An operator of rack-and-pinion gantries and lifts needs a replacement axis drive: a servo motor with a right-angle gearbox and a pinion for the existing rack. It runs the machines two shifts a day and pays for every repair. A failed motor must therefore come off at the machine without opening or draining the gearbox.

The drive works with the pinion pointing up on level gantries, and standing on its feet on lifts. There it must hold the load with the power off. The surroundings are a workshop at 0 to 40 °C, with dust and coolant spray.

These interfaces are fixed:
- The rack has module 5, straight 20° teeth and 50 mm width, and runs square to the foot face.
- The bracket is 15 mm thick, with four M12 screws on 133 × 72 mm (133 along the motor) and two 10 mm dowels on the pattern's mid-line, 192 mm apart, one of them level with the screw row farther from the motor.
- The rack's mid-width lies 115 mm from that mid-line. Its pitch line lies 14 mm inside the screw row farther from the motor.
- Spare motors use flange FF165 and a 24 × 50 mm shaft.
- The cabinet drive has a 540 V link, 12.5 A continuous and 35.5 A peak, a resolver input and a 24 V brake output.

| Need | Target or limit |
|---|---|
| Peak push at the rack | 8.6 kN |
| Continuous push | at least 2.8 kN |
| Load as a lift | 250 kg |
| Travel speed | at least 1.4 m/s |
| Play through the gearbox, at the pitch line | at most 0.2 mm |
| Size without cable plugs: along motor × along rack × along pinion axis | 760 × 240 × 235 mm |
| Mass | at most 60 kg |
| Protection | IP65 |
| Volume | 400 a year |
| Cost to build | about €4,000 |

**Design reasoning**

**From the rack back to the motor**

The pinion comes first. Twenty teeth of module 5 give a pitch radius of 50 mm, so 8.6 kN asks for 430 Nm. Sixteen teeth would need less torque. But standard 20° teeth are undercut below 17, and on a 45 mm shaft only 7 mm of steel would remain over the keyway, against 17 mm now.

The cabinet's current suits a winding of 17 Nm continuous and 45 Nm peak at 3,000 rpm. At 95 % efficiency the peak push needs a ratio of at least 430 / (45 × 0.95) = 10.06. The speed allows at most 11.2. I choose 10.1.

| Shaft | Continuous / peak | Speed |
|---|---|---|
| Motor | 17 / 45 Nm | 3,000 rpm |
| Intermediate | 44 / 116 Nm | 1,135 rpm |
| Output | 160 / 430 Nm | 297 rpm |

A 250 kg lift asks for 250 × 9.81 × 0.05 = 123 Nm at the output, which is within the continuous rating.

**Turning the corner in two stages**

One bevel pair of 10.1:1 with a 14-tooth pinion of module 2.5 needs a wheel about 353 mm across, and the space along the rack is 240 mm. A worm fits, but at an assumed 85 % even the highest ratio gives only 45 × 11.2 × 0.85 = 428 Nm, with three times the heat loss. So there are two stages: a spiral bevel pair 14:37, then a helical pair 17:65 at 85 mm centres.

The bevel pair goes first. There its teeth carry 2 × 116 / 0.079 = 2.9 kN; as the last stage they would carry almost four times that.

The bevel set is bought matched, hardened and lapped, because 400 sets a year don't pay for generating and lapping machines. The helical gears are 16MnCr5, hobbed and then case-hardened. Grinding the flanks would reduce play, but the play limit can probably be kept without it, so the cost aim decides against it. At peak the helical teeth carry 2 × 430 / 0.135 = 6.4 kN over a 28 mm face.

**An overhung pinion pulling on its feet**

The rack pushes 115 mm above the middle of the gearbox. With the separating force the load is 8.6 / cos 20° = 9.15 kN. At the upper bearing's shoulder, 90 mm away, the 50 mm shaft sees 0.82 kNm, or 67 MPa. The notch may triple that to 200 MPa; tempered 42CrMo4 endures about 350 MPa.

The two 30210 taper bearings have pressure centres about 55 mm apart, so the rack loads the upper one with about 24 kN, and the helical teeth add about 3 kN. Its static rating is near 90 kN. At continuous push, 10 kN against a dynamic rating of 76 kN gives nearly 50,000 hours; time at peak push shortens this, so the operator's duty cycle is needed.

The push also pulls the gearbox off its bracket. The worst foot screw carries 2.2 kN directly, 6.9 kN from the 115 mm lever, 1.7 kN from the sideways offset and 1.1 kN from the separating force. That is about 12 kN, against roughly 40 kN of preload in an M12.

The rack pinion is C45, hobbed and induction-hardened, then shrunk on over a key. The helical wheel has a key only 25 mm long, so a press fit of 0.07 mm carries its torque: about 1.3 kNm at a friction of 0.1. An H7 bore could leave only 0.4 kNm, so it must be H6.

**One iron box with a side door**

The 138 mm wheel can't pass a 90 mm bearing seat. A housing split across the shafts would let it in, but would divide each pair of seats between two castings. I keep the housing whole, so each pair is bored in line, and bring the wheels in through a 144 × 50 mm opening under a laser-cut lid. The opening cuts through one screw column, so the column continues beside it as a rib 8 mm thick and 16 mm deep.

Grey iron, sand-cast round one core, suits this shape and volume. The bearing covers are turned from iron bar. Graded shims under them set the bearings, and the lower intermediate pack also sets the bevel backlash.

About 0.85 litre of oil fills the box to the motor axis. The breather, drain and sight glass serve both mounting positions. With the pinion up, the two upper bearings stand above the oil; they are packed with grease behind sheet-metal rings.

**A motor that leaves the oil behind**

A bevel pinion on the motor shaft would be shorter, but every motor change would open the gearbox and disturb the mesh. Instead an aluminium neck carries the input shaft on two 32006 bearings with its own seal. A shim under the neck sets the pinion's depth.

A bellows coupling rated at 60 Nm lies around the motor shaft and so adds no length. It takes up misalignment without play. Its hub clamps the plain shaft with one M8 screw, reached through a plugged hole in the adapter plate. I estimate its grip at 115 Nm, still to be tested. Two weep holes let leaked oil out of the plate.

The neck is turned from bar and the plate milled, so neither needs a pattern.

**The motor inside a 142 mm square**

The housing is a ribbed 6063 extrusion that cools without a fan. The 125 mm stator is shrunk in with 0.2 mm. Warming by 100 K takes 125 × 11 × 10⁻⁶ × 100 = 0.14 mm of this, so 0.06 mm remains.

The rotor has 24 magnets on four hexagonal steel cores, each turned 5° from the last. Together they cover one slot pitch, which evens out the cogging. Laminations would need a stamping tool; sawn hexagon bar does not, and the cost aim favours it.

Both shields are sand-cast A356. A 6206 bearing locates the shaft in front, and a 6205 floats behind against a wave spring. The 40 Nm brake sits beside the locating bearing, so warmth hardly changes its gap. The lift load asks for 123 / 10.1 = 12 Nm there.

**Leads that never bend**

No cable crosses a moving joint. The angled M40 power connector and the M23 feedback socket sit on opposite sides of the rear shield. The brake leads pass the stator in a thin insulating tube along its back. Keyed plugs under the rear cover let the shield come off without unsoldering.

**Building and repairing it**

1. The bevel wheel goes in through the side opening, and the intermediate shaft is pressed through it from above. The helical wheel and output shaft follow.
2. Bearings, measured shims and covers follow.
3. The neck is built aside and bolted on. The tooth contact is checked before the lid closes.
4. The finished motor is bolted to the plate, and its clamp tightened.
5. The collar goes on, and the warmed rack pinion last.

To change a motor, one first hangs a lift's load on a hoist, because the brake leaves with the motor. With the brake released, the axis moves by at most 31 mm to bring the clamp screw under its hole. Then one loosens the screw, unplugs the cables and removes four M10 bolts.

**Check against the brief**

- **Peak push:** not shown. 45 × 10.1 × 0.95 / 0.05 = 8.6 kN, with no reserve, rests on an assumed efficiency. If tests fall short, the ratio must rise towards 11.2. Gear endurance is to be worked out and tested.
- **Continuous push:** 160 / 0.05 = 3.2 kN by the motor's rating; to be confirmed by a heat run at 40 °C, gearbox included, which loses up to 270 W.
- **250 kg lift:** met by the motor's rating, 123 Nm of 160 Nm; the brake has more than three times the holding torque needed, and the clamp, by estimate, nine times.
- **Speed:** met, π × 0.1 × 297 / 60 = 1.55 m/s against 1.4 m/s.
- **Play:** the helical pair gives 0.09 mm and the bevel pair 0.045 mm, together about 0.13 mm of the 0.2 mm allowed. To be tested, because the quench moves unground flanks; if it moves them too far, they must be ground.
- **Size:** met, 683 × 218 × 211 mm of 760 × 240 × 235 mm, including foot-screw heads.
- **Mass:** the first estimate was 48 kg; the pieces add up to about 54 kg. Within the limit of 60 kg even with the oil, to be weighed.
- **IP65:** to be tested.
- **Motor exchange:** met; the oil stays behind the neck's seal.
- **Interfaces:** met for rack (115 and 14 mm), bracket (133 × 72 and 192 mm), flange (FF165, shaft 24 × 50 mm) and cabinet (12.5 A, resolver, 24 V brake).
- **Cost:** not costed; quotes are needed before release. Sand castings, bar-stock cores, the bought bevel set and unground helical teeth serve it.

Four weak spots stay open. The motor must not point upward, because the oil is not arranged for it; neither mounting position needs that. The helical wheel depends on its press fit, and so on the H6 bore. The corner of the housing's side opening is probably the most stressed place in the casting; its stress must be calculated, and the 5 mm radius enlarged if it is too high. And changing the output seal means pulling off the shrunk pinion; unless the operator agrees to that, the pinion needs a slip fit and an end screw.

design.py (build123d, millimetres) builds the pieces and their assembly, and ends with product, the parts list, where each made piece names the folder of its shop programs. Its other words: bodies: what moves as one, the first standing still; joins: how the copies of a body hold; joints: a tree, each at 0 in the pose drawn; couples: gears, screws, belts and cables; cables: drawn only; order: each copy with the way it comes from, and how far; show: about six seconds of the product at work; stands: false if it is held, hung or bolted down; mounted: what a wall, door or bench holds; part_of: the larger machine; in_place: wound, tied or threaded where it sits; yearly: how many are made in a year; spec: the ratings, loads, sizes and flows of such a product; lead: screwed in along its way; aside: pushed off its place meanwhile; drives: what moves each axis; tools: tool points with their payload. Part 1 of 3:

FILE: design.py
"""Servo motor of frame 71 with a bevel-helical gearbox, ratio 10.1, and a rack pinion."""
from functools import cache
from math import acos, asin, atan, cos, degrees, hypot, log, pi, radians, sin, sqrt, tan

from build123d import *

# x runs from the motor's flange face to its rear. Turned pieces lie along their own z, as steps of (diameter, from, to).

# ---- Layout and fits
AXIS_Z = 71
OUTPUT_X = -231
CENTRES = 85
MIDDLE_X = OUTPUT_X + CENTRES
OUTPUT_ANGLE = 6  # the output keyway stands so far past -x
EDGE, FINE_EDGE = 0.5, 0.3
BEARING_FIT, BALL_FIT = 0.016, 0.01  # m5 under taper rollers, k5 under ball bearings
SHRINK_FIT = 0.04  # steel on steel, both ground
WHEEL_FIT, BEVEL_FIT, SHANK_FIT = 0.07, 0.03, 0.01  # keyed, and pressed cold; the helical wheel's seat is s6
HOT_FIT, STATOR_FIT = 0.09, 0.2  # aluminium shrunk on steel; the stator keeps 0.06 with its housing at 120 C
SLIP_FIT, SPIGOT_FIT = 0.04, 0.04
TRACK_RELIEF = 0.15  # a lip seal's track is h11, so that the bearing passes over it
PITCH = {3: 0.5, 4: 0.7, 5: 0.8, 6: 1, 8: 1.25, 10: 1.5, 12: 1.75, 16: 2}
TAP_DRILL = {3: 2.5, 4: 3.3, 5: 4.2, 6: 5, 8: 6.8, 10: 8.5, 12: 10.2, 16: 14}
CLEARANCE = {3: 3.4, 4: 4.5, 5: 5.5, 6: 6.6, 8: 9}
RUN_OUT = 1.6  # pitches of plain hole under a thread
CORD, GROOVE_W, FACE_GROOVE_W, GROOVE_DEPTH = 2, 2.5, 2.4, 1.6  # O-rings, squeezed 20 %
SHIM, SHIM_PACK, NECK_SHIM = 0.5, 1, 0.46  # nominal: each is chosen from graded shims to the measured gap
DRAFT = 1
CAST_STOCK = 2.5

# ---- Gears
# The spiral bevel pair is bought as a matched set, generated, hardened and lapped together
BEVEL_MODULE, BEVEL_PINION_TEETH, BEVEL_WHEEL_TEETH = 2.5, 14, 37
BEVEL_FACE, BEVEL_PRESSURE, SPIRAL, BEVEL_SHIFT, BEVEL_BACKLASH = 14, 22.5, 25, 0.3, 0.08
BEVEL_ADDENDUM, BEVEL_DEDENDUM = 0.85, 1.05  # modules
CONE_DISTANCE = BEVEL_MODULE * hypot(BEVEL_PINION_TEETH, BEVEL_WHEEL_TEETH) / 2
HELICAL_MODULE, HELICAL_PINION_TEETH, HELICAL_WHEEL_TEETH, HELICAL_SHIFT, HELICAL_BACKLASH = 2, 17, 65, 0.25, 0.06
HELIX = degrees(acos(HELICAL_MODULE * (HELICAL_PINION_TEETH + HELICAL_WHEEL_TEETH) / (2 * CENTRES)))
HELICAL_PINION_D = HELICAL_MODULE * (HELICAL_PINION_TEETH / cos(radians(HELIX)) + 2 + 2 * HELICAL_SHIFT)
HELICAL_WHEEL_D = HELICAL_MODULE * (HELICAL_WHEEL_TEETH / cos(radians(HELIX)) + 2 - 2 * HELICAL_SHIFT)
WHEEL_Z, HELICAL_PINION_Z = (-6, 22), (-9, 25)
PINION_MODULE, PINION_TEETH, PINION_W, PINION_BORE, PINION_Z, PINION_BACKLASH = 5, 20, 50, 45, 90, 0.1
PINION_D = PINION_MODULE * (PINION_TEETH + 2)
HOB_NOSE = 0.2  # modules

# ---- Standard parts
OUTPUT_BEARING = (50, 90, 21.75, 20, 17)  # ISO 355 30210: bore, outside, width, cone, cup
MIDDLE_BEARING = (25, 52, 16.25, 15, 13)  # ISO 355 30205
INPUT_BEARING = (30, 55, 17, 17, 13)  # ISO 355 32006
FRONT_BEARING, REAR_BEARING = (30, 62, 16), (25, 52, 15)  # 6206 and 6205
OUTPUT_SEAL = (50, 90, 10)  # DIN 3760
INPUT_SEAL, MOTOR_SEAL = (40, 62, 7), (30, 62, 10)  # DIN 3760
PINION_KEY = (14, 9, 40, 5.5, 3.8)  # DIN 6885: width, height, length, depth in the shaft and in the hub
WHEEL_KEY, BRAKE_KEY, SMALL_KEY, SHANK_KEY = (16, 10, 25, 6, 4.3), (10, 8, 20, 5, 3.3), (8, 7, 18, 4, 3.3), (6, 6, 25, 3.5, 2.8)  # DIN 6885
RESOLVER_NUT = (10, 20, 9, 0.75)  # KMK 0: thread, outside, width, pitch
BORE_CLIP = (65, 55, 2, 2.15)  # DIN 472: groove, free edge, thickness, groove's width
SHAFT_CLIP, BRAKE_CLIP, ROTOR_CLIP = (28.6, 35.6, 1.5, 1.6), (33, 40.8, 1.5, 1.6), (36, 44.4, 1.75, 1.85)  # DIN 471
OIL_PLUG, SIGHT_GLASS = (12, 1.5, 12, 17, 3), (16, 1.5, 8, 22, 6)  # to DIN 3852 ports: thread, pitch, length, collar, its height
GREASE_RING = 0.3  # Nilos AV
BONDED_WASHER = {5: (5.7, 9, 1), 8: (8.7, 14, 1)}
WASHER = {4: (4.3, 12, 1), 6: (6.4, 12, 1.6), 10: (10.5, 20, 2)}
CAP_HEAD = {3: (5.5, 2.5), 4: (7, 3), 5: (8.5, 4), 6: (10, 5), 8: (13, 6), 12: (18, 10)}

# ---- Gear housing, from the output axis in the plane of the motor axis
BOX_X, BOX_Y, BOX_Z, BOX_ROUND, BOX_CORNER = (-78, 144), (-87, 83), 52, 2.5, 4
INPUT_BOSS_D, INPUT_BOSS_H = 122, 2
PAD_END, PAD_Y, PAD_Z, END_PAD_Y = -81, 90, 54, 56
PADS_X = ((PAD_END, -43), (51, 90))
FOOT_X, FOOT_Z, FOOT_DEPTH, FOOT_GAP = (-64, 69), 36, 23, 15
SIDE_HOLE_Y = 70
SIDE_HOLE_DEPTH = 8.5  # for guards and brackets; the drill stops 1 short of the foot threads
DOWEL_X, DOWEL_D, DOWEL_DEPTH = (-64, 128), 10, 14
BOSS_X, BOSS_Z = 111, 18
LUG_X, LUG_Z = 94, 8
ROOM_X, ROOM_Y, ROOM_Z, ROOM_ROUND = (-72, 119), (-79, 73), 44, 2.9
BEVEL_ROOM_R, COLUMN_R, COLUMN_Y = 51, 13, 70
OUTPUT_BOSS, MIDDLE_BOSS = (65, 30), (46, 33)  # radius and inner face
OPENING_X, OPENING = 10, (144, 50, 5)  # the wheels go in here
OPENING_RIB = 8  # the column that the opening cuts through runs on beside it as a rib
LID, LID_T, LID_THREAD = (164, 84, 8), 4.76, 10
LID_SEAL = (151, 57, 8.5)
LID_SCREWS = [(x, y) for x in (-72, -24, 24, 72) for y in (-34.5, 34.5)]
INPUT_FACE_THREAD = 11.5
# With the pinion up and on its feet alike, the breather is high, the drain is lowest and the glass is at the oil's level
BREATHER_AT, BREATHER_SEAT, DRAIN_AT, DRAIN_BOSS_R, GLASS_PAD = (106, 81, 34), 22, (37, -70), 10.5, 30

# ---- Bearing covers, from the face that lies on the housing
COVER_T, COVER_SPIGOT, COVER_CBORE, COVER_SEAT, COVER_THREAD = 13, 5.5, 14, 4, 14
OUTPUT_COVER_D, MIDDLE_COVER_D, COVER_MEET, COVER_GAP = 132, 92, 51, 0.6
OUTPUT_COVER_SCREWS, MIDDLE_COVER_SCREWS = (80, 80), (49, 56)
OUTPUT_FLAT, MIDDLE_FLAT = COVER_MEET - COVER_GAP / 2, CENTRES - COVER_MEET - COVER_GAP / 2
OUTPUT_COVER = [(OUTPUT_BEARING[1] - SLIP_FIT, -COVER_SPIGOT, 0), (OUTPUT_COVER_D, 0, COVER_T)]
OUTPUT_COVER_BORE = [(78, -COVER_SPIGOT, COVER_T - OUTPUT_SEAL[2]), (OUTPUT_SEAL[1], COVER_T - OUTPUT_SEAL[2], COVER_T)]
BLIND_COVER_BORE = [(78, -COVER_SPIGOT, 7)]
MIDDLE_COVER = [(MIDDLE_BEARING[1] - SLIP_FIT, -COVER_SPIGOT, 0), (MIDDLE_COVER_D, 0, COVER_T)]
MIDDLE_COVER_BORE = [(42, -COVER_SPIGOT, 7)]
CUP_Z = PAD_Z - COVER_SPIGOT - SHIM_PACK
OUTPUT_CONE_Z, MIDDLE_CONE_Z = CUP_Z - OUTPUT_BEARING[2], CUP_Z - MIDDLE_BEARING[2]

# ---- Gearbox shafts
WHEEL_BORE, BEVEL_BORE, BEVEL_HUB, BEVEL_DISH, BEVEL_BACK = 55, 28, 42, 17.5, 26
COLLAR_D, COLLAR_Z, COLLAR_SCREW_Z = 68, PAD_Z + COVER_T + 0.5, 10
OUTPUT_TOP, OUTPUT_THREAD = PINION_Z + PINION_W, (16, 36)  # DIN 332 D
OUTPUT_SHOULDER_Z, MIDDLE_SHOULDER_Z = OUTPUT_CONE_Z - GREASE_RING, MIDDLE_CONE_Z - GREASE_RING
OUTPUT_SHAFT = [(OUTPUT_BEARING[0] + BEARING_FIT, -CUP_Z, WHEEL_Z[0] + 0.5), (WHEEL_BORE + WHEEL_FIT, WHEEL_Z[0] + 0.5, WHEEL_Z[1]), (62, WHEEL_Z[1], OUTPUT_SHOULDER_Z),
                (OUTPUT_BEARING[0] + BEARING_FIT, OUTPUT_SHOULDER_Z, CUP_Z), (OUTPUT_SEAL[0] - TRACK_RELIEF, CUP_Z, COLLAR_Z), (PINION_BORE + SHRINK_FIT, COLLAR_Z, OUTPUT_TOP)]
WHEEL_KEY_Z, PINION_KEY_Z, BEVEL_KEY_Z = sum(WHEEL_Z) / 2, PINION_Z + PINION_W / 2, -20
SPACER_H = OUTPUT_CONE_Z + WHEEL_Z[0]
SPACER, SPACER_BORE = [(62, 0, SPACER_H)], [(50.2, 0, SPACER_H)]
COLLAR, COLLAR_BORE = [(COLLAR_D, 0, PINION_Z - COLLAR_Z)], [(PINION_BORE + 0.1, 0, PINION_Z - COLLAR_Z)]
MIDDLE_SHAFT = [(MIDDLE_BEARING[0] + BEARING_FIT, -CUP_Z, 0.5 - MIDDLE_CONE_Z), (BEVEL_BORE + BEVEL_FIT, 0.5 - MIDDLE_CONE_Z, HELICAL_PINION_Z[0]), (HELICAL_PINION_D, *HELICAL_PINION_Z),
                (31, HELICAL_PINION_Z[1], MIDDLE_SHOULDER_Z), (MIDDLE_BEARING[0] + BEARING_FIT, MIDDLE_SHOULDER_Z, CUP_Z)]

# ---- Adapter; the neck from its face on the shim that sets the bevel pinion's depth
FRAME = 142
PLATE_T, PLATE_CORNER, PLATE_BORE, PLATE_RECESS, PLATE_SEAT = 25, 7, 80, 4, 11
NECK_X = OUTPUT_X + BOX_X[1] + NECK_SHIM
NECK_D, NECK_L, NECK_FLANGE, NECK_TUBE, NECK_RIB, NECK_FILLET = 120, -PLATE_T - NECK_X, 16, 86, 34, 12
NECK_SCREW_R, NECK_THREAD, NECK_SPIGOT, NECK_SPIGOT_L = 50, 16.5, 68, 8
PLUG_X, PLUG_Y, PLUG_D, PLUG_H, PLUG_HOLE = -15, 18, 20, 2, 14
WEEP_Y, WEEP_D, WEEP_DEPTH = (-14, -32), 7, 53  # a leak leaves here before it reaches the clamp: by the first with the pinion up, by the second on its feet
BEVEL_HEAD = 48.5  # from the cones' apex to the back of the bevel pinion
INPUT_SPACER, INPUT_SPACER_BORE = [(36, 0, 5)], [(30.1, 0, 5)]  # ground to the length that gives the bearings their preload
INNER_CONE_X = MIDDLE_X + BEVEL_HEAD
INPUT_SPACER_X = INNER_CONE_X + INPUT_BEARING[2]
CUP_SHOULDER = (INPUT_SPACER_X - NECK_X, INPUT_SPACER_X - NECK_X + INPUT_SPACER[0][2])
OUTER_CONE_X = NECK_X + CUP_SHOULDER[1] + INPUT_BEARING[2]
INPUT_SEAL_X = -57
INPUT_SEAL_SEAT = (INPUT_SEAL_X - NECK_X, INPUT_SEAL_X - NECK_X + INPUT_SEAL[2] + 1)
OIL_WAYS = (6, 58)  # feed and return past the cups: width, and size over both
NECK = [(NECK_SPIGOT - SPIGOT_FIT, -NECK_SPIGOT_L, 0), (NECK_D, 0, NECK_L), (PLATE_BORE - SLIP_FIT, NECK_L, NECK_L + 3)]
NECK_BORE = [(INPUT_BEARING[1] - HOT_FIT, -NECK_SPIGOT_L, CUP_SHOULDER[0]), (49, *CUP_SHOULDER), (INPUT_BEARING[1] - HOT_FIT, CUP_SHOULDER[1], INPUT_SEAL_SEAT[0]),
             (INPUT_SEAL[1], *INPUT_SEAL_SEAT), (66, INPUT_SEAL_SEAT[1], NECK_L + 3)]

# ---- Input shaft, from the cones' apex, and its bellows coupling, which takes up the motor's offset and growth
SHAFT_END = (24, 50)  # IEC 60072, j6
COUPLING_D, BELLOWS_X, BELLOWS_ROOT, BELLOWS_WAVES, BELLOWS_WALL, BELLOWS_CUFF = 58, (-45.5, -28), 40, 3, 0.5, 3
SHANK_D, SHANK_END, SHANK_THREAD, SHANK_KEY_Z, INPUT_SCREW_Z = 20, 80.5, (8, 18), 64, 85.5
INPUT_FLANGE_Z = (BELLOWS_X[0] - MIDDLE_X - BELLOWS_CUFF - EDGE, BELLOWS_X[0] - MIDDLE_X)
INPUT_SHAFT = [(INPUT_BEARING[0] + BEARING_FIT, BEVEL_HEAD + 1, OUTER_CONE_X - MIDDLE_X), (INPUT_SEAL[0], OUTER_CONE_X - MIDDLE_X, INPUT_FLANGE_Z[0]), (COUPLING_D, *INPUT_FLANGE_Z)]
INPUT_KEYWAY_Z = (BEVEL_HEAD + 1, SHANK_KEY_Z + SHANK_KEY[2] / 2 + 1)
INPUT_POCKET_Z = -SHAFT_END[1] - MIDDLE_X - 1.5
INPUT_BORE = [(SHANK_D, BEVEL_HEAD + 1, SHANK_END + 1), (CLEARANCE[8], SHANK_END + 1, INPUT_SCREW_Z), (15, INPUT_SCREW_Z, INPUT_POCKET_Z), (SHAFT_END[0] + 2, INPUT_POCKET_Z, INPUT_FLANGE_Z[1])]
CLAMP_Z, CLAMP_BORE = (BELLOWS_X[1] - PLUG_X, 11), SHAFT_END[0] + 0.02  # from the clamp screw
CLAMP_SCREW, CLAMP_SEAT, CLAMP_SLIT, CROSS_SLIT_Z = 20, 13, 2, -9
CLAMP_POCKET = (13, -8, 7, 7)  # for the screw's head: inner wall, from, to, corner radius
BALANCE_D, BALANCE_R, BALANCE_ANGLE = 9, 20.5, 25  # two bores opposite the screw make up for the slits and the pocket

# ---- Motor; flange FF165 to IEC 60072
CORNER, PILOT, PILOT_H, PILOT_RECESS, FLANGE_CIRCLE, FLANGE_HOLE, FLANGE_T = 12, 130, 3.5, 116, 165, 12, 12
PILOT_SEAT = PILOT + 0.06  # F7
SHIELD_L, SHIELD_FLANGE, SHIELD_LAND, SEAT_DEPTH, SEAT_STEP = 59, 7, 54, 72, 2
SHIELD_SCREWS, SHIELD_THREAD = 120, 14
SPIGOT, SPIGOT_L, SHIELD_ROOM, SHIELD_WALL = 132, 7, 120, 11
FRONT_HUB, FRONT_HUB_L, FRONT_BEARING_X, SHIELD_RIBS, SHIELD_RIB = 78, 40, 12, 8, (6, 28)
# The brake stands beside the locating bearing, so that warmth changes its gap by 0.01, and a feeler reaches the gap before the housing goes on
BRAKE_BORE, BRAKE_D, BRAKE_L, BRAKE_GAP, BRAKE_HUB_L, BRAKE_SPIGOT = 35, 100, 30, 0.3, 24, (62, 2.5)
BRAKE_SCREW_R, BRAKE_BOSS_R, BRAKE_SEAT, BRAKE_THREAD, SPOT_FACE = 40, 6.5, 7, 13.5, 10
BRAKE_X, BRAKE_BACK = FRONT_HUB_L, 11
BRAKE_HUB_X = BRAKE_X + BRAKE_L + BRAKE_BACK  # shims before and behind the hub set the air gap
BRAKE_RECESS_X = BRAKE_X - BRAKE_SPIGOT[1] - 0.5
FRONT_BORE = [(FRONT_BEARING[1], 0, FRONT_BEARING_X + FRONT_BEARING[2]), (55, FRONT_BEARING_X + FRONT_BEARING[2], BRAKE_RECESS_X), (BRAKE_SPIGOT[0], BRAKE_RECESS_X, BRAKE_X)]
FRONT_GROOVE = (FRONT_BEARING_X - BORE_CLIP[2], FRONT_BEARING_X - BORE_CLIP[2] + BORE_CLIP[3])
BODY_L, BODY_WALL_R, BODY_WEB, BODY_BOSS_R = 262, 70, 7, 6
CROWN_W, TOP_GROOVES, SIDE_GROOVES = 39, ((23, 31), (34, 42.5), (45.5, 56)), ((30, 43), (45.5, 56))
REAR_X = SHIELD_L + BODY_L
REAR_FLANGE, REAR_BOX, REAR_CORNER, REAR_L, REAR_COVER_T, REAR_SCREWS, REAR_THREAD = 6, 116, 8, 36, 3.04, 98, 12
PANEL_Y, PANEL_Z, PANEL_FLOOR, PANEL_ROUND = (34, 48.5), (9, 32), 55.5, 3.5
REAR_ROOM, REAR_ROOM_CORNER, REAR_FLOOR, REAR_SEAL = 101, 15, 10, (108, 17.5, 8)
REAR_HUB, REAR_HUB_L, REAR_BEARING_Z, SPRING_GAP = 68, 13, -11, 2
RESOLVER, RESOLVER_BOSS, RESOLVER_CLAMP_R, RESOLVER_CLAMP_THREAD = (12, 37, 16), 58, 24.3, 9  # size 15: bore, outside, width
RESOLVER_Z, RESOLVER_RIM, RESOLVER_NIP = 8, (40, 2), 0.2  # the rim stands proud of its boss, so that the washers press on it
SPRING_FLOOR = REAR_BEARING_Z + REAR_BEARING[2] + SPRING_GAP
RESOLVER_TOP = RESOLVER_Z + RESOLVER[2]
RESOLVER_BOSS_TOP = RESOLVER_TOP - RESOLVER_NIP
REAR_BORE = [(REAR_BEARING[1] + 0.02, -REAR_HUB_L, SPRING_FLOOR), (RESOLVER[1] + SLIP_FIT, SPRING_FLOOR, RESOLVER_TOP - RESOLVER_RIM[1]),
             (RESOLVER_RIM[0] + 0.5, RESOLVER_TOP - RESOLVER_RIM[1], RESOLVER_BOSS_TOP)]
LEAD_HOLE, LEAD_HOLE_R, GROMMET_SEAT, SPOT_Z = 20, 47, 24, 8.5  # the plugs pass through the grommets
EARTH_AT, EARTH_WASHER, LUG_T, LUG_END = (-41, -17.5), (4.3, 8, 0.5), 1.5, (12, 0, 4)
HEADER_AT, HEADER_EAR, HEADER_X, HEADER_W, HEADER_H = (-30, 39), 3.5, (6, 24), 14, 23  # from its screw and seat
TERMINAL_X, TERMINAL_W, TERMINAL_BAYS = (12, 30), 12, ((3, 15), (16.5, 21.5))  # the two plugs in a header
SOCKET_Z = 21.5
SOCKET_HOLE, SOCKET_SEAL = 20, 26
POWER_PAD, POWER_SCREWS = 66, (20, 50)
SIGNAL_PAD, SIGNAL_SCREWS = 32, (22.6, 22.6)  # M23 flange
STATOR_D, STATOR_BORE, STACK_X, STACK_L, SLOTS, WINDING_HEAD = 125, 74, 116, 160, 18, (80, 114, 27)
BODY_RAW_BORE, THERMISTOR = 121, (5, 10, 3)
CONDUIT, CONDUIT_X, CONDUIT_R, CONDUIT_ANGLE, CONDUIT_NOTCH = (3.4, 4), (68, 300), 60.1, 50, (10, 62.3)  # the brake's leads run in it, past the armature and behind a stator tooth
BODY_BORE = [(SPIGOT, 0, SPIGOT_L + 1), (BODY_RAW_BORE, SPIGOT_L + 1, STACK_X - SHIELD_L), (STATOR_D, STACK_X - SHIELD_L, BODY_L - SPIGOT_L - 1), (SPIGOT, BODY_L - SPIGOT_L - 1, BODY_L)]
POLES, CORE_FLATS, CORE_BORE, CORES = 6, 60.325, 38, 4
CORE_L, SKEW = STACK_L // CORES, 360 / SLOTS / CORES  # the rings of magnets are staggered over one slot pitch, which cancels the cogging
CORE_PIN, CORE_PIN_R, CORE_PIN_DEPTH, CORE_PIN_HOLES = (4, 12), 26.5, 7.5, (4.2, 3.98)  # ISO 2338; loose in the front face, tight in the rear one
MAGNET_W, MAGNET_R, BANDAGE = 30, 36, 0.4
DISC_D, DISC_T, DISC_BORE = 71, 6, CORE_BORE + SHRINK_FIT - HOT_FIT
ROTOR_END = STACK_X + STACK_L + DISC_T
MOTOR_THREAD = (8, 19)
MOTOR_SHAFT = [(SHAFT_END[0], -SHAFT_END[1], -1), (MOTOR_SEAL[0] - TRACK_RELIEF, -1, 8), (FRONT_BEARING[0] + BALL_FIT, 8, FRONT_BORE[0][2]), (BRAKE_BORE - 0.02, FRONT_BORE[0][2], BRAKE_HUB_X + SHIM),
               (43, BRAKE_HUB_X + SHIM, STACK_X - DISC_T), (CORE_BORE + SHRINK_FIT, STACK_X - DISC_T, ROTOR_END + 6), (32, ROTOR_END + 6, REAR_X + REAR_BEARING_Z),
               (REAR_BEARING[0] + BALL_FIT, REAR_X + REAR_BEARING_Z, REAR_X + SPRING_FLOOR - 1), (18, REAR_X + SPRING_FLOOR - 1, REAR_X + RESOLVER_Z),
               (RESOLVER[0] - 0.02, REAR_X + RESOLVER_Z, REAR_X + RESOLVER_TOP - 3), (RESOLVER_NUT[0], REAR_X + RESOLVER_TOP - 3, REAR_X + RESOLVER_TOP + RESOLVER_NUT[2] + 1)]
BRAKE_KEY_X = BRAKE_HUB_X - BRAKE_HUB_L / 2
SHAFT_CLIP_X, BRAKE_CLIP_X, ROTOR_CLIP_X = FRONT_BEARING_X - SHAFT_CLIP[2], BRAKE_HUB_X - BRAKE_HUB_L - SHIM - BRAKE_CLIP[2], ROTOR_END + 0.2
CLIP_GROOVES = [(SHAFT_CLIP, SHAFT_CLIP_X), (BRAKE_CLIP, BRAKE_CLIP_X), (ROTOR_CLIP, ROTOR_CLIP_X + ROTOR_CLIP[2] - ROTOR_CLIP[3])]

UP = (Align.CENTER, Align.CENTER, Align.MIN)
DOWN = (Align.CENTER, Align.CENTER, Align.MAX)


# ---- Sketches and features that many pieces share
def grid(size):
    return [(i * size[0] / 2, j * size[1] / 2) for i, j in ((1, 1), (-1, 1), (-1, -1), (1, -1))]


def circle(radius, count, start=0):
    return [(radius * cos(radians(start + 360 * k / count)), radius * sin(radians(start + 360 * k / count))) for k in range(count)]


def contour(steps, inside=False, edge=EDGE, blind=None):
    """Points (r, z) along a stepped shaft or bore, with a lead-in on each corner that stands out. blind: the closed end, 0 or -1."""
    way, points = -1 if inside else 1, []
    for k, (d, z0, z1) in enumerate(steps):
        for z, other, along, end in ((z0, k - 1, 1, 0), (z1, k + 1, -1, -1)):
            rise = way * (d - steps[other][0]) / 2 if 0 <= other < len(steps) else 0 if blind == end else 2 * edge
            c = min(edge, rise / 2)
            points += [(d / 2 - way * c, z), (d / 2, z + along * c)][::along] if c > 0 else [(d / 2, z)]
    return points


def half_section(points):
    with BuildSketch(Plane.XZ) as sketch:
        with BuildLine():
            Polyline(*points, close=True)
        make_face()
    return sketch.sketch


def to_axis(points):
    return half_section([(0, points[0][1]), *points, (0, points[-1][1])])


def turn(steps, edge=EDGE, mode=Mode.ADD):
    revolve(to_axis(contour(steps, edge=edge)), Axis.Z, mode=mode)


def bore(steps, edge=EDGE, blind=None):
    revolve(to_axis(contour(steps, True, edge, blind)), Axis.Z, mode=Mode.SUBTRACT)


def ring(inner, outer, z0, z1, mode=Mode.ADD):
    revolve(half_section([(inner / 2, z0), (outer / 2, z0), (outer / 2, z1), (inner / 2, z1)]), Axis.Z, mode=mode)


def o_ring_groove(spigot, z):
    ring(spigot - 2 * GROOVE_DEPTH, spigot + 1, z - GROOVE_W / 2, z + GROOVE_W / 2, Mode.SUBTRACT)


def face_groove(plane, line):
    """An O-ring's groove along the rim of a sketch."""
    with BuildSketch(plane) as groove:
        for side, mode in ((1, Mode.ADD), (-1, Mode.SUBTRACT)):
            add(Face(line.wire().offset_2d(side * FACE_GROOVE_W / 2)), mode=mode)
    extrude(groove.sketch, GROOVE_DEPTH, dir=-plane.z_dir, mode=Mode.SUBTRACT)


def blind_hole(d, depth):
    Cylinder(d / 2, depth, align=DOWN, mode=Mode.SUBTRACT)


def tapped_hole(d, depth):
    blind_hole(d, depth)
    blind_hole(TAP_DRILL[d], depth + RUN_OUT * PITCH[d])


def counterbore(d, clear, seat, top):
    """A screw's seat at height seat in a plate that reaches from 0 to top."""
    Cylinder(clear / 2, top, align=UP, mode=Mode.SUBTRACT)
    with Locations((0, 0, seat)):
        Cylinder(d / 2, top, align=UP, mode=Mode.SUBTRACT)


def key_seat(key, shaft, z):
    with BuildSketch(Plane.YZ.offset(shaft / 2 - key[3])) as sketch:
        with Locations((0, z)):
            SlotOverall(key[2], key[0], rotation=90)
    return sketch.sketch


def keyway(key, shaft):
    with BuildSketch() as sketch:
        Rectangle(shaft / 2 + key[4], key[0], align=(Align.MIN, Align.CENTER))
    return sketch.sketch


def cut_square(side, corner, z=0):
    with BuildSketch(Plane.XY.offset(z)) as sketch:
        Rectangle(side, side)
        chamfer(sketch.vertices(), corner)
    return sketch.sketch


def patch(x0, x1, y0, y1, radius=0, z=0):
    with BuildSketch(Plane.XY.offset(z)) as sketch:
        with Locations(((x0 + x1) / 2, (y0 + y1) / 2)):
            Rectangle(abs(x1 - x0), abs(y1 - y0))
        if radius:
            fillet(sketch.vertices(), radius)
    return sketch.sketch


def cast_boss(radius, height, root, sunk=1):
    """A round boss with draft and a fillet at its root, sunk into its wall."""
    with BuildPart() as boss:
        with BuildSketch(Plane.XZ) as section:
            Polygon((0, -sunk), (radius + root + 0.5, -sunk), (radius + root + 0.5, 0), (radius + lean(height, 2 * DRAFT) / 2, 0), (radius - lean(height, 2 * DRAFT) / 2, height), (0, height), align=None)
            fillet(section.vertices().sort_by_distance((radius, 0, 0))[0], root)
        revolve(axis=Axis.Z)
    return boss.part


def lean(height, angle=DRAFT):
    return height * tan(radians(angle))


def gear_outline(module, teeth, backlash, shift=0, helix=0):
    """Involute teeth of 20 degrees with the hob's root fillet, seen along the axis, with a tooth on +x."""
    pressure = atan(tan(radians(20)) / cos(radians(helix)))
    pitch_r = module * teeth / (2 * cos(radians(helix)))
    base_r, tip_r, nose = pitch_r * cos(pressure), pitch_r + module * (shift + 1), HOB_NOSE * module
    half_tooth = (pi / 2 + 2 * shift * tan(radians(20))) / teeth - backlash / (2 * pitch_r)
    depth = module * (1.25 - shift) - nose
    flank = []  # radius, and angle from the tooth's middle
    for slope in (pi / 2, 1.1, 0.75, 0.5, pressure):
        across, height = depth / tan(slope) + nose * cos(slope), pitch_r - depth - nose * sin(slope)
        flank.append((hypot(across, height), half_tooth + (depth * tan(pressure) + nose / cos(pressure) + depth / tan(slope)) / pitch_r - atan(across / height)))
    start = flank[-1][0]
    for k in range(1, 7):
        r = start + (tip_r - start) * (k / 6) ** 1.3
        flank.append((r, half_tooth + tan(pressure) - pressure - tan(acos(base_r / r)) + acos(base_r / r)))

    def point(r, angle, tooth):
        return r * cos(2 * pi * tooth / teeth + angle), r * sin(2 * pi * tooth / teeth + angle)

    (root_r, root_angle), (_, tip_angle) = flank[0], flank[-1]
    with BuildSketch() as sketch:
        with BuildLine():
            for tooth in range(teeth):
                for side in (-1, 1):
                    Spline([point(r, side * angle, tooth) for r, angle in flank])
                ThreePointArc(*[point(tip_r, side * tip_angle, tooth) for side in (-1, 0, 1)])
                ThreePointArc(point(root_r, root_angle, tooth), point(root_r, 0, tooth + 0.5), point(root_r, -root_angle, tooth + 1))
        make_face()
    return sketch.sketch


def helix_lead(teeth):
    return pi * HELICAL_MODULE * teeth / sin(radians(HELIX))


def helical_teeth(teeth, hand, z0, z1):
    twist = hand * 360 * (z1 - z0) / helix_lead(teeth)
    outline = gear_outline(HELICAL_MODULE, teeth, HELICAL_BACKLASH, hand * HELICAL_SHIFT, HELIX).face()
    return Solid.extrude_linear_with_rotation(Location((0, 0, z0), -twist / 2) * outline, (0, 0, z0), (0, 0, z1 - z0), twist)


class Bevel:
    """A spiral bevel gear with spherical involute flanks: apex at the origin, back toward +z. hand: 1 the pinion, -1 the wheel."""

    def __init__(self, teeth, mate, hand):
        self.teeth, self.hand, self.pitch = teeth, hand, atan(teeth / mate)
        self.base = asin(sin(self.pitch) * cos(radians(BEVEL_PRESSURE)))
        self.tip = self.pitch + BEVEL_MODULE * (BEVEL_ADDENDUM + hand * BEVEL_SHIFT) / CONE_DISTANCE
        self.root = self.pitch - BEVEL_MODULE * (BEVEL_DEDENDUM - hand * BEVEL_SHIFT) / CONE_DISTANCE

    def involute(self, cone):
        return acos(cos(cone) / cos(self.base)) / sin(self.base) - acos(tan(self.base) / tan(cone)) if cone > self.base else 0

    def half_gap(self, cone):
        tooth = pi / 2 + 2 * self.hand * BEVEL_SHIFT * tan(radians(BEVEL_PRESSURE)) - BEVEL_BACKLASH / BEVEL_MODULE
        return (pi - tooth) / self.teeth + self.involute(cone) - self.involute(self.pitch)

    def spiral(self, distance):
        return self.hand * tan(radians(SPIRAL)) * log(distance / (CONE_DISTANCE - BEVEL_FACE / 2)) / sin(self.pitch)

    def flank(self, distance, cone, side):
        angle = self.spiral(distance) + side * self.half_gap(cone)
        return Vector(sin(cone) * cos(angle), sin(cone) * sin(angle), cos(cone)) * distance

    def corner(self, distance, cone):
        """(r, z) where a cone meets the end of the teeth, which stands square to the pitch cone."""
        return distance * sin(cone) / cos(cone - self.pitch), distance * cos(cone) / cos(cone - self.pitch)

    def gap_section(self, distance):
        normal = self.flank(distance, self.pitch, 0).normalized()

        def point(cone, side):
            reach = distance
            for _ in range(8):
                reach = distance / self.flank(reach, cone, side).normalized().dot(normal)
            return self.flank(reach, cone, side)

        cones = [self.root + (self.tip - self.root) * k / 7 for k in range(9)]
        left, right = ([point(cone, side) for cone in cones] for side in (-1, 1))
        return Face(Wire([Edge.make_spline(left), Edge.make_line(left[-1], right[-1]), Edge.make_spline(right[::-1]), Edge.make_line(right[0], left[0])]))

    def gap(self):
        with BuildPart() as gap:
            loft([self.gap_section(CONE_DISTANCE - BEVEL_FACE - 2 + k * (BEVEL_FACE + 6) / 5) for k in range(6)])
        return gap.part


BEVEL_PINION, BEVEL_WHEEL = Bevel(BEVEL_PINION_TEETH, BEVEL_WHEEL_TEETH, 1), Bevel(BEVEL_WHEEL_TEETH, BEVEL_PINION_TEETH, -1)
TOE = CONE_DISTANCE - BEVEL_FACE
PINION_HEEL, WHEEL_HEEL = BEVEL_PINION.corner(CONE_DISTANCE, BEVEL_PINION.tip), BEVEL_WHEEL.corner(CONE_DISTANCE, BEVEL_WHEEL.tip)
WHEEL_TOE = BEVEL_WHEEL.corner(TOE, BEVEL_WHEEL.tip)
BEVEL_PINION_HEAD = [BEVEL_PINION.corner(TOE, BEVEL_PINION.tip), PINION_HEEL, (PINION_HEEL[0], PINION_HEEL[1] + 1), (18, BEVEL_HEAD)]
BEVEL_WHEEL_RIM = [(BEVEL_HUB / 2, -HELICAL_PINION_Z[0]), (BEVEL_HUB / 2, BEVEL_DISH), (WHEEL_TOE[0], BEVEL_DISH), WHEEL_TOE, WHEEL_HEEL]
BEVEL_WHEEL_BACK = [(WHEEL_HEEL[0], BEVEL_BACK - 1), (WHEEL_HEEL[0] - 1, BEVEL_BACK), (BEVEL_HUB / 2, BEVEL_BACK), (BEVEL_HUB / 2, MIDDLE_CONE_Z - EDGE), (BEVEL_HUB / 2 - EDGE, MIDDLE_CONE_Z)]
LEAD_HOLES_AT = circle(LEAD_HOLE_R, 2, 45)
FLOOR_SCREWS_AT = [EARTH_AT, HEADER_AT, (-HEADER_AT[0], -HEADER_AT[1])]
BRAKE_SCREWS_AT = circle(BRAKE_SCREW_R, 4)
BALANCE_AT = [circle(BALANCE_R, 1, 180 + side * BALANCE_ANGLE)[0] for side in (-1, 1)]
CORE_PINS_AT = [circle(CORE_PIN_R, 1, angle)[0] for angle in (0, SKEW)]
OUTPUT_COVER_AT = grid(OUTPUT_COVER_SCREWS)
MIDDLE_COVER_AT = [(CENTRES + x, y) for x, y in grid(MIDDLE_COVER_SCREWS)]
SIDE_HOLES_AT = [(x, s * SIDE_HOLE_Y) for x in FOOT_X for s in (-1, 1)]
FEET_AT = [(x, s * FOOT_Z) for x in FOOT_X for s in (-1, 1)]
COVER_FACES = [Plane((0, 0, s * PAD_Z), (1, 0, 0), (0, 0, s)) for s in (1, -1)]
FOOT_FACE = Plane((0, -PAD_Y, 0), (1, 0, 0), (0, -1, 0))
LID_FACE = Plane((OPENING_X, PAD_Y, 0), (1, 0, 0), (0, 1, 0))
INPUT_FACE = Plane((BOX_X[1], 0, 0), (0, 1, 0), (1, 0, 0))
END_FACE = Plane((PAD_END, 0, 0), (0, 1, 0), (-1, 0, 0))
BREATHER_FACE = Plane(BREATHER_AT, (1, 0, 0), (0, 1, 0))
DRAIN_FACE = Plane((*DRAIN_AT, -PAD_Z), (1, 0, 0), (0, 0, -1))
POWER_FACE = Plane((-FRAME / 2, 0, SOCKET_Z), (0, 0, 1), (-1, 0, 0))
SIGNAL_FACE = Plane((FRAME / 2, 0, SOCKET_Z), (0, 0, 1), (1, 0, 0))


# ---- Gearbox
@cache
def gear_housing_casting():
    """The outside as cast, parted at z = 0, with stock on the pads."""
    top, side, end, front, wall = PAD_Z + CAST_STOCK, PAD_Y + CAST_STOCK, PAD_END - CAST_STOCK, BOX_X[1] + CAST_STOCK, BOX_X[1] - INPUT_BOSS_H
    with BuildPart() as input_boss:
        extrude(patch(0, front, *BOX_Y), BOX_Z, taper=DRAFT)
        add(INPUT_FACE.offset(-INPUT_BOSS_H - 1) * cast_boss(INPUT_BOSS_D / 2, INPUT_BOSS_H + CAST_STOCK + 2, 2.5, 4), mode=Mode.INTERSECT)
    with BuildPart() as casting:
        extrude(patch(BOX_X[0], wall, *BOX_Y, BOX_CORNER), BOX_Z, taper=DRAFT)
        fillet(casting.edges().group_by(Axis.Z)[-1], BOX_ROUND)
        add(input_boss.part)
        extrude(patch(*PADS_X[1], -side, side, 2), top, taper=DRAFT)
        for s in (-1, 1):
            extrude(patch(end, PADS_X[0][1], s * END_PAD_Y, s * side, 2), top, taper=DRAFT)
            extrude(patch(FOOT_X[0] + 8, PADS_X[0][1] + 6, s * 30, s * (END_PAD_Y + 6), 4), top, taper=DRAFT)
        extrude(patch(BOSS_X, wall, -side, 0, 2), BOSS_Z, taper=DRAFT)
        extrude(patch(FOOT_X[1], LUG_X, -side, 0, 2), LUG_Z, taper=DRAFT)
        extrude(patch(OPENING_X - LID[0] / 2 - 1, OPENING_X + LID[0] / 2 + 1, 0, side, 2), LID[1] / 2, taper=DRAFT)  # the lid's seat
        extrude(patch(end, 0, -GLASS_PAD / 2, GLASS_PAD / 2, 2), GLASS_PAD / 2, taper=DRAFT)
        for x, d in ((0, OUTPUT_COVER_D), (CENTRES, MIDDLE_COVER_D)):
            add(Pos(x, 0, BOX_Z) * cast_boss(d / 2 + 0.3, top - BOX_Z, 1.9))
        mirror(about=Plane.XY)
        add(DRAIN_FACE.offset(BOX_Z - PAD_Z) * cast_boss(DRAIN_BOSS_R, top - BOX_Z, 1.9))
    return casting.part


@cache
def gear_housing_room():
    """The space that 0.85 litre of oil fills to the motor axis, with columns for the foot screws and a boss round each bearing."""
    rib_x = OPENING_X + OPENING[0] / 2 + OPENING_RIB
    with BuildPart() as room:
        with BuildSketch() as plan:
            add(patch(*ROOM_X, *ROOM_Y))
            with Locations((CENTRES, 0)):
                Circle(BEVEL_ROOM_R)
            with Locations([(x, s * (COLUMN_Y + 10)) for x in FOOT_X for s in (-1, 1)]):
                SlotCenterToCenter(20, 2 * COLUMN_R, rotation=90, mode=Mode.SUBTRACT)
            with Locations([(FOOT_X[0] - 10, s * COLUMN_Y) for s in (-1, 1)]):
                Rectangle(20, 2 * COLUMN_R, mode=Mode.SUBTRACT)
            add(patch(FOOT_X[1], rib_x, COLUMN_Y - COLUMN_R, PAD_Y), mode=Mode.SUBTRACT)
            fillet([v for v in plan.vertices() if min(abs(v.X - x) for x in (*ROOM_X, rib_x)) < 0.01 or min(abs(v.Y - y) for y in ROOM_Y) < 0.01], ROOM_ROUND)
        extrude(amount=ROOM_Z, both=True)
        fillet(room.edges().filter_by(Plane.XY), 2.5)
        for x, (r, z) in ((0, OUTPUT_BOSS), (CENTRES, MIDDLE_BOSS)):
            boss = cast_boss(r, ROOM_Z - z, 3)
            with Locations(Location((x, 0, -ROOM_Z)), Location((x, 0, ROOM_Z), (180, 0, 0))):
                add(boss, mode=Mode.SUBTRACT)
        with BuildSketch(LID_FACE.offset(CAST_STOCK + 1)):
            RectangleRounded(*OPENING)
        extrude(amount=-PAD_Y)
    return room.part


def lid_seal_line():
    with BuildSketch() as sketch:
        RectangleRounded(*LID_SEAL)
    return sketch.sketch


def make_gear_housing():
    with BuildPart() as housing:
        add(gear_housing_casting())
        extrude(patch(PAD_END, BOX_X[1], -PAD_Y, PAD_Y), PAD_Z, both=True, mode=Mode.INTERSECT)
        add(gear_housing_room(), mode=Mode.SUBTRACT)
        with Locations(*COVER_FACES):
            for x, d in ((0, OUTPUT_BEARING[1]), (CENTRES, MIDDLE_BEARING[1])):
                with Locations((x, 0)):
                    CounterSinkHole(d / 2, d / 2 + EDGE, PAD_Z, 90)
            with Locations(OUTPUT_COVER_AT + MIDDLE_COVER_AT):
                tapped_hole(8, COVER_THREAD)
            with Locations(SIDE_HOLES_AT):
                tapped_hole(10, SIDE_HOLE_DEPTH)
        with Locations(FOOT_FACE):
            with Locations(FEET_AT):
                tapped_hole(12, FOOT_DEPTH)
            with Locations([(x, 0) for x in DOWEL_X]):
                blind_hole(DOWEL_D, DOWEL_DEPTH)
        with Locations(INPUT_FACE):
            blind_hole(NECK_SPIGOT, NECK_SPIGOT_L + 4)
            blind_hole(NECK_SPIGOT - 2 * CAST_STOCK, BOX_X[1] - ROOM_X[1] - 3)
            Cone(NECK_SPIGOT / 2, NECK_SPIGOT / 2 + EDGE, EDGE, align=DOWN, mode=Mode.SUBTRACT)
            with Locations(circle(NECK_SCREW_R, 4, 45)):
                tapped_hole(8, INPUT_FACE_THREAD)
        with Locations(LID_FACE), Locations(LID_SCREWS):
            tapped_hole(6, LID_THREAD)
        face_groove(LID_FACE, lid_seal_line())
        with Locations(END_FACE):
            blind_hole(SIGHT_GLASS[0], ROOM_X[0] - PAD_END + 2)
        with Locations(DRAIN_FACE):
            blind_hole(OIL_PLUG[0], PAD_Z - ROOM_Z + 2)
        with Locations(BREATHER_FACE):
            Cylinder(BREATHER_SEAT / 2, PAD_Y - BREATHER_AT[1], align=UP, mode=Mode.SUBTRACT)
            blind_hole(OIL_PLUG[0], BREATHER_AT[1] - ROOM_Y[1] + 2)
    return housing.part


def lid_outline():
    with BuildSketch() as sketch:
        RectangleRounded(*LID)
        with Locations(LID_SCREWS):
            Circle(CLEARANCE[6] / 2, mode=Mode.SUBTRACT)
    return sketch.sketch


def make_lid():
    with BuildPart() as lid:
        extrude(lid_outline(), LID_T)
    return lid.part


def bearing_cover(outside, inside, screws, flat):
    with BuildPart() as cover:
        turn(outside)
        bore(inside, blind=-1 if inside[-1][2] < COVER_T else None)
        o_ring_groove(outside[0][0] + SLIP_FIT, -COVER_SPIGOT / 2)
        with Locations(grid(screws)):
            counterbore(COVER_CBORE, CLEARANCE[8], COVER_SEAT, COVER_T)
        split(bisect_by=Plane.YZ.offset(flat), keep=Keep.BOTTOM)
    return cover.part


def make_output_cover():
    return bearing_cover(OUTPUT_COVER, OUTPUT_COVER_BORE, OUTPUT_COVER_SCREWS, OUTPUT_FLAT)


def make_blind_cover():
    return bearing_cover(OUTPUT_COVER, BLIND_COVER_BORE, OUTPUT_COVER_SCREWS, OUTPUT_FLAT)


def make_intermediate_cover():
    return bearing_cover(MIDDLE_COVER, MIDDLE_COVER_BORE, MIDDLE_COVER_SCREWS, MIDDLE_FLAT)


def make_output_shaft():
    with BuildPart() as shaft:
        turn(OUTPUT_SHAFT)
        extrude(key_seat(WHEEL_KEY, WHEEL_BORE, WHEEL_KEY_Z), WHEEL_KEY[1], mode=Mode.SUBTRACT)
        extrude(key_seat(PINION_KEY, PINION_BORE, PINION_KEY_Z), PINION_KEY[1], mode=Mode.SUBTRACT)
        with Locations((0, 0, OUTPUT_TOP)):
            tapped_hole(*OUTPUT_THREAD)
            Cone(OUTPUT_THREAD[0] / 2, OUTPUT_THREAD[0] / 2 + 1, 1, align=DOWN, mode=Mode.SUBTRACT)
    return shaft.part


def make_helical_wheel():
    half = (WHEEL_Z[1] - WHEEL_Z[0]) / 2
    with BuildPart() as wheel:
        add(helical_teeth(HELICAL_WHEEL_TEETH, -1, -half, half))
        bore([(WHEEL_BORE, -half, half)])
        extrude(keyway(WHEEL_KEY, WHEEL_BORE), half, both=True, mode=Mode.SUBTRACT)
    return wheel.part


def make_wheel_spacer():
    with BuildPart() as spacer:
        turn(SPACER)
        bore(SPACER_BORE)
    return spacer.part


def make_rack_pinion():
    with BuildPart() as pinion:
        extrude(Rot(0, 0, 180 / PINION_TEETH) * gear_outline(PINION_MODULE, PINION_TEETH, PINION_BACKLASH), PINION_W)
        for z, way in ((0, 1), (PINION_W, -1)):
            revolve(half_section([(PINION_D / 2 - 1, z), (PINION_D / 2 + 1, z), (PINION_D / 2 + 1, z + 2 * way)]), Axis.Z, mode=Mode.SUBTRACT)
        bore([(PINION_BORE, 0, PINION_W)], edge=1)
        extrude(keyway(PINION_KEY, PINION_BORE), PINION_W, mode=Mode.SUBTRACT)
    return pinion.part


def make_pinion_collar():
    with BuildPart() as collar:
        turn(COLLAR)
        bore(COLLAR_BORE)
        with Locations(Plane.XZ.offset(COLLAR_D / 2)), Locations((0, COLLAR_SCREW_Z)):
            blind_hole(8, COLLAR_D / 2)
    return collar.part


def make_helical_pinion_shaft():
    with BuildPart() as shaft:
        add(helical_teeth(HELICAL_PINION_TEETH, 1, *HELICAL_PINION_Z))
        revolve(to_axis([p for p in contour(MIDDLE_SHAFT) if p[0] < HELICAL_PINION_D / 2 - 1]), Axis.Z)
        extrude(key_seat(SMALL_KEY, BEVEL_BORE, BEVEL_KEY_Z), SMALL_KEY[1], mode=Mode.SUBTRACT)
    return shaft.part


def make_bevel_wheel():
    with BuildPart() as wheel:
        revolve(to_axis(BEVEL_WHEEL_RIM + BEVEL_WHEEL_BACK), Axis.Z)
        bore([(BEVEL_BORE, -HELICAL_PINION_Z[0], MIDDLE_CONE_Z)])
        extrude(keyway(SMALL_KEY, BEVEL_BORE), MIDDLE_CONE_Z, mode=Mode.SUBTRACT)
        gap = BEVEL_WHEEL.gap()
        with PolarLocations(0, BEVEL_WHEEL_TEETH):
            add(gap, mode=Mode.SUBTRACT)
    return wheel.part

def make_bevel_pinion_shaft():  # the socket in its nose holds it against the input screw
    with BuildPart() as shaft:
        revolve(to_axis(BEVEL_PINION_HEAD + contour([(SHANK_D + SHANK_FIT, BEVEL_HEAD, SHANK_END)], blind=0)), Axis.Z)
        extrude(key_seat(SHANK_KEY, SHANK_D, SHANK_KEY_Z), SHANK_KEY[1], mode=Mode.SUBTRACT)
        with Locations((0, 0, SHANK_END)):
            tapped_hole(*SHANK_THREAD)
        hex_socket(8, BEVEL_PINION_HEAD[0][1] + 6, 6)
        gap = BEVEL_PINION.gap()
        with PolarLocations(0, BEVEL_PINION_TEETH):
            add(gap, mode=Mode.SUBTRACT)
    return shaft.part


# ---- Adapter
def make_input_shaft():
    z0, z1 = INPUT_KEYWAY_Z
    with BuildPart() as shaft:
        turn(INPUT_SHAFT)
        revolve(to_axis(contour(INPUT_BORE[:1], True, blind=-1) + [(d / 2, z) for d, *ends in INPUT_BORE[1:3] for z in ends] + contour(INPUT_BORE[3:], True, blind=0)), Axis.Z, mode=Mode.SUBTRACT)
        extrude(Pos(0, 0, z0) * keyway(SHANK_KEY, SHANK_D), z1 - z0, mode=Mode.SUBTRACT)
    return shaft.part


def make_input_spacer():
    with BuildPart() as spacer:
        turn(INPUT_SPACER, FINE_EDGE)
        bore(INPUT_SPACER_BORE, FINE_EDGE)
    return spacer.part


def input_shim_outline():
    with BuildSketch() as sketch:
        Circle(NECK_D / 2 - EDGE)
        Circle(NECK_SPIGOT / 2 + 0.2, mode=Mode.SUBTRACT)
        with Locations(circle(NECK_SCREW_R, 4, 45)):
            Circle(CLEARANCE[8] / 2, mode=Mode.SUBTRACT)
    return sketch.sketch


def make_input_shim():
    with BuildPart() as shim:
        extrude(input_shim_outline(), NECK_SHIM)
    return shim.part


def make_clamp_ring():  # the coupling's hub: a whole band for the bellows, and a slit clamp behind it
    r, jaws = COUPLING_D / 2, CROSS_SLIT_Z + CLAMP_SLIT
    with BuildPart() as clamp:
        turn([(COUPLING_D, *CLAMP_Z)])
        bore([(CLAMP_BORE, *CLAMP_Z)])
        with Locations(Plane((CLAMP_SCREW, r, 0), z_dir=(0, 1, 0))):
            blind_hole(CLEARANCE[8], r)
            blind_hole(8, COUPLING_D)
        extrude(patch(0, COUPLING_D, -r, r, z=CROSS_SLIT_Z), CLAMP_SLIT, mode=Mode.SUBTRACT)
        extrude(patch(0, COUPLING_D, -CLAMP_SLIT / 2, CLAMP_SLIT / 2, z=jaws), CLAMP_Z[1] - jaws, mode=Mode.SUBTRACT)
        extrude(Plane.XZ.offset(-CLAMP_SEAT) * patch(CLAMP_POCKET[0], COUPLING_D, *CLAMP_POCKET[1:]), -r, mode=Mode.SUBTRACT)
        with Locations(BALANCE_AT):
            Hole(BALANCE_D / 2)
    return clamp.part


def neck_pocket():
    with BuildSketch() as sketch:
        add(patch(NECK_RIB / 2, NECK_D, NECK_RIB / 2, NECK_D))
        Circle(NECK_TUBE / 2, mode=Mode.SUBTRACT)
        fillet(sketch.vertices().sort_by_distance((0, 0, 0))[:2], NECK_FILLET)
    return sketch.sketch


def make_neck():
    pocket = neck_pocket()
    with BuildPart() as neck:
        turn(NECK)
        bore(NECK_BORE)
        Box(*OIL_WAYS, 2 * NECK_L, mode=Mode.SUBTRACT)
        o_ring_groove(NECK_SPIGOT, -NECK_SPIGOT_L / 2)
        with BuildSketch(Plane.XY.offset(NECK_FLANGE)), PolarLocations(0, 4):
            add(pocket)
        extrude(amount=NECK_L, mode=Mode.SUBTRACT)
        with Locations(circle(NECK_SCREW_R, 4, 45)):
            Hole(CLEARANCE[8] / 2)
        with Locations((0, 0, NECK_L)), Locations(circle(NECK_SCREW_R, 4)):
            tapped_hole(8, NECK_THREAD)
    return neck.part


def make_adapter_plate():
    with BuildPart() as plate:
        extrude(cut_square(FRAME, PLATE_CORNER), PLATE_T)
        chamfer(plate.edges().filter_by(Plane.XY), EDGE)
        bore([(PLATE_BORE, 0, PLATE_T - PLATE_RECESS), (PILOT_SEAT, PLATE_T - PLATE_RECESS, PLATE_T)])
        with Locations(circle(FLANGE_CIRCLE / 2, 4, 45)):
            Hole(10 / 2)
        with Locations(circle(NECK_SCREW_R, 4)):
            counterbore(COVER_CBORE, CLEARANCE[8], PLATE_SEAT, PLATE_T)
        with Locations(Plane((PLUG_Y, FRAME / 2, PLATE_T + PLUG_X), z_dir=(0, 1, 0))):
            blind_hole(PLUG_HOLE, FRAME / 2)
        with Locations([Plane((y, -FRAME / 2, PLATE_T + PLUG_X), z_dir=(0, -1, 0)) for y in WEEP_Y]):
            blind_hole(WEEP_D, WEEP_DEPTH)
    return plate.part


# ---- Motor
def shield_outline(z):
    """The front shield across its axis; it is parted at y = 0, so two sides lean"""
    half, flat = FRAME / 2, FRAME / 2 - CORNER
    quarter = [(half - lean(flat) / 2, flat), (flat - lean(flat) / 2, half)]
    right = [(x, -y) for x, y in quarter[::-1]] + [(half + lean(flat) / 2, 0)] + quarter
    with BuildSketch(Plane.XY.offset(z)) as sketch:
        Polygon(*right, *[(-x, -y) for x, y in right], align=None)
    return sketch.sketch


def corner_pockets(depth, z0, z1, radius=0):
    """The four pockets for the screw heads, down to depth from the axis."""
    for angle in range(45, 360, 90):
        extrude(Rot(0, 0, angle) * (Plane.XZ * patch(depth, FRAME, z0, z1, radius)), FRAME / 2, both=True, mode=Mode.SUBTRACT)


WAIST = (FRAME + SHIELD_LAND) / (2 * sqrt(2))
POCKET_Z = (FLANGE_T, SHIELD_L - SHIELD_FLANGE)


@cache
def front_shield_room(stock=0):
    """Room for the brake, round the ribbed bearing hub and its four screw bosses."""
    hub = FRONT_HUB_L + stock - SHIELD_WALL
    with BuildPart() as room:
        with Locations((0, 0, SHIELD_WALL)):
            Cone(SHIELD_ROOM / 2 - 0.5, SHIELD_ROOM / 2 + 1, SHIELD_L + 3, align=UP)
            Cone(FRONT_HUB / 2 + 0.5, FRONT_HUB / 2 + 0.5 - lean(hub), hub, align=UP, mode=Mode.SUBTRACT)
        fillet(room.edges().filter_by(GeomType.CIRCLE).filter_by_position(Axis.Z, 0, SHIELD_WALL + 1), 3)
        for k in range(SHIELD_RIBS):
            rib = patch(FRONT_HUB / 2 - 3, SHIELD_ROOM / 2 + 3, -SHIELD_RIB[0] / 2, SHIELD_RIB[0] / 2, z=SHIELD_WALL - 1)
            extrude(Rot(0, 0, k * 360 / SHIELD_RIBS) * rib, SHIELD_RIB[1] - SHIELD_WALL, taper=2 * DRAFT, mode=Mode.SUBTRACT)
        with Locations([(x, y, SHIELD_WALL) for x, y in BRAKE_SCREWS_AT]):
            Cone(BRAKE_BOSS_R + 0.5, BRAKE_BOSS_R + 0.5 - lean(hub), hub, align=UP, mode=Mode.SUBTRACT)
    return room.part


def make_front_shield():
    with BuildPart() as shield:
        extrude(shield_outline(0), SHIELD_L)
        revolve(to_axis(contour([(PILOT, -PILOT_H, 0)], blind=-1)), Axis.Z)
        revolve(to_axis(contour([(SPIGOT - SPIGOT_FIT, SHIELD_L, SHIELD_L + SPIGOT_L)], blind=0)), Axis.Z)
        corner_pockets(WAIST, POCKET_Z[0] + SEAT_STEP, POCKET_Z[1] - SEAT_STEP, 2.5)
        corner_pockets(SEAT_DEPTH, *POCKET_Z)
        add(front_shield_room(), mode=Mode.SUBTRACT)
        bore([(PILOT_RECESS, -PILOT_H, 0)] + FRONT_BORE)
        with Locations((0, 0, BRAKE_X)), Locations(BRAKE_SCREWS_AT):
            blind_hole(CLEARANCE[5], BRAKE_X)
        with Locations(BRAKE_SCREWS_AT):
            Cylinder(SPOT_FACE / 2, BRAKE_SEAT, align=UP, mode=Mode.SUBTRACT)
        ring(FRONT_BEARING[1] - 1, BORE_CLIP[0], *FRONT_GROOVE, Mode.SUBTRACT)
        o_ring_groove(SPIGOT, SHIELD_L + SPIGOT_L / 2)
        with Locations((0, 0, FLANGE_T)), Locations(circle(FLANGE_CIRCLE / 2, 4, 45)):
            blind_hole(FLANGE_HOLE, FLANGE_T)
        with Locations((0, 0, SHIELD_L)), GridLocations(SHIELD_SCREWS, SHIELD_SCREWS, 2, 2):
            blind_hole(CLEARANCE[6], SHIELD_FLANGE)
    return shield.part


def motor_housing_section():
    """The extrusion: a tube with cooling ribs and four screw bosses on diagonal webs."""
    with BuildSketch() as grooves:
        Rectangle(CROWN_W, 2 * FRAME)
        for s in (-1, 1):
            for a, b in TOP_GROOVES:
                for t in (-1, 1):
                    add(patch(s * a, s * b, t * a, t * FRAME))
            for a, b in SIDE_GROOVES:
                for t in (-1, 1):
                    add(patch(t * a, t * FRAME, s * a, s * b))
        Circle(BODY_WALL_R, mode=Mode.SUBTRACT)
        for angle in (-45, 45):
            Rectangle(2 * FRAME, BODY_WEB, rotation=angle, mode=Mode.SUBTRACT)
        with GridLocations(SHIELD_SCREWS, SHIELD_SCREWS, 2, 2):
            Circle(BODY_BOSS_R, mode=Mode.SUBTRACT)
        fillet([v for v in grooves.vertices() if abs(hypot(v.X, v.Y) - BODY_WALL_R) < 0.01 and abs(abs(v.X) - abs(v.Y)) > 2 * BODY_WEB], 1)
    with BuildSketch() as section:
        add(cut_square(FRAME, CORNER))
        add(grooves.sketch, mode=Mode.SUBTRACT)
        fillet([v for v in section.vertices() if max(abs(v.X), abs(v.Y)) > FRAME / 2 - 0.01], 0.5)
        Circle(BODY_RAW_BORE / 2, mode=Mode.SUBTRACT)
        add(Rot(0, 0, CONDUIT_ANGLE) * patch(0, CONDUIT_NOTCH[1], -CONDUIT_NOTCH[0] / 2, CONDUIT_NOTCH[0] / 2, 1.5), mode=Mode.SUBTRACT)
    return section.sketch


def make_motor_housing():
    with BuildPart() as housing:
        extrude(motor_housing_section(), BODY_L)
        bore(BODY_BORE[:1], blind=-1)
        bore(BODY_BORE[2:], blind=0)
        with Locations(Location((0, 0, BODY_L)), Rot(180, 0, 0)), GridLocations(SHIELD_SCREWS, SHIELD_SCREWS, 2, 2):
            tapped_hole(6, SHIELD_THREAD)
    return housing.part


def rear_shield_box(stock=0):
    """Flange, terminal box, connector pads and resolver boss as cast, drawn toward +z."""
    top, boss = REAR_L + stock, RESOLVER_BOSS_TOP + stock - REAR_FLOOR
    with BuildPart() as box:
        extrude(cut_square(FRAME, CORNER), REAR_FLANGE, taper=DRAFT)
        extrude(cut_square(REAR_BOX, REAR_CORNER), top, taper=DRAFT)
        extrude(patch(-FRAME / 2 - 2, 0, -POWER_PAD / 2, POWER_PAD / 2), top, taper=DRAFT)
        extrude(patch(0, FRAME / 2 + 2, -SIGNAL_PAD / 2, SIGNAL_PAD / 2), top, taper=DRAFT)
        extrude(cut_square(REAR_ROOM + 2 * lean(stock, 2 * DRAFT), REAR_ROOM_CORNER, top), top - REAR_FLOOR, dir=(0, 0, -1), taper=2 * DRAFT, mode=Mode.SUBTRACT)
        with Locations((0, 0, REAR_FLOOR)):
            Cone(RESOLVER_BOSS / 2, RESOLVER_BOSS / 2 - lean(boss, 2 * DRAFT), boss, align=UP)
        fillet(box.edges().filter_by_position(Axis.Z, REAR_FLOOR - 0.01, REAR_FLOOR + 0.01), 2.5)
    return box.part


def rear_shield_trough():
    """The cast hollow between the bearing's hub and the spigot."""
    depth = REAR_HUB_L + CAST_STOCK
    with BuildSketch() as trough:
        Polygon((REAR_HUB / 2, -depth), (SHIELD_ROOM / 2 + 1, -depth), (SHIELD_ROOM / 2, 0), (REAR_HUB / 2 + 1, 0), align=None)
        fillet(trough.vertices().group_by(Axis.Y)[-1], 2.5)
    return Plane.XZ * trough.sketch


def rear_seal_line():
    with BuildSketch() as sketch:
        add(cut_square(*REAR_SEAL[:2]))
        fillet(sketch.vertices(), REAR_SEAL[2])
    return sketch.sketch
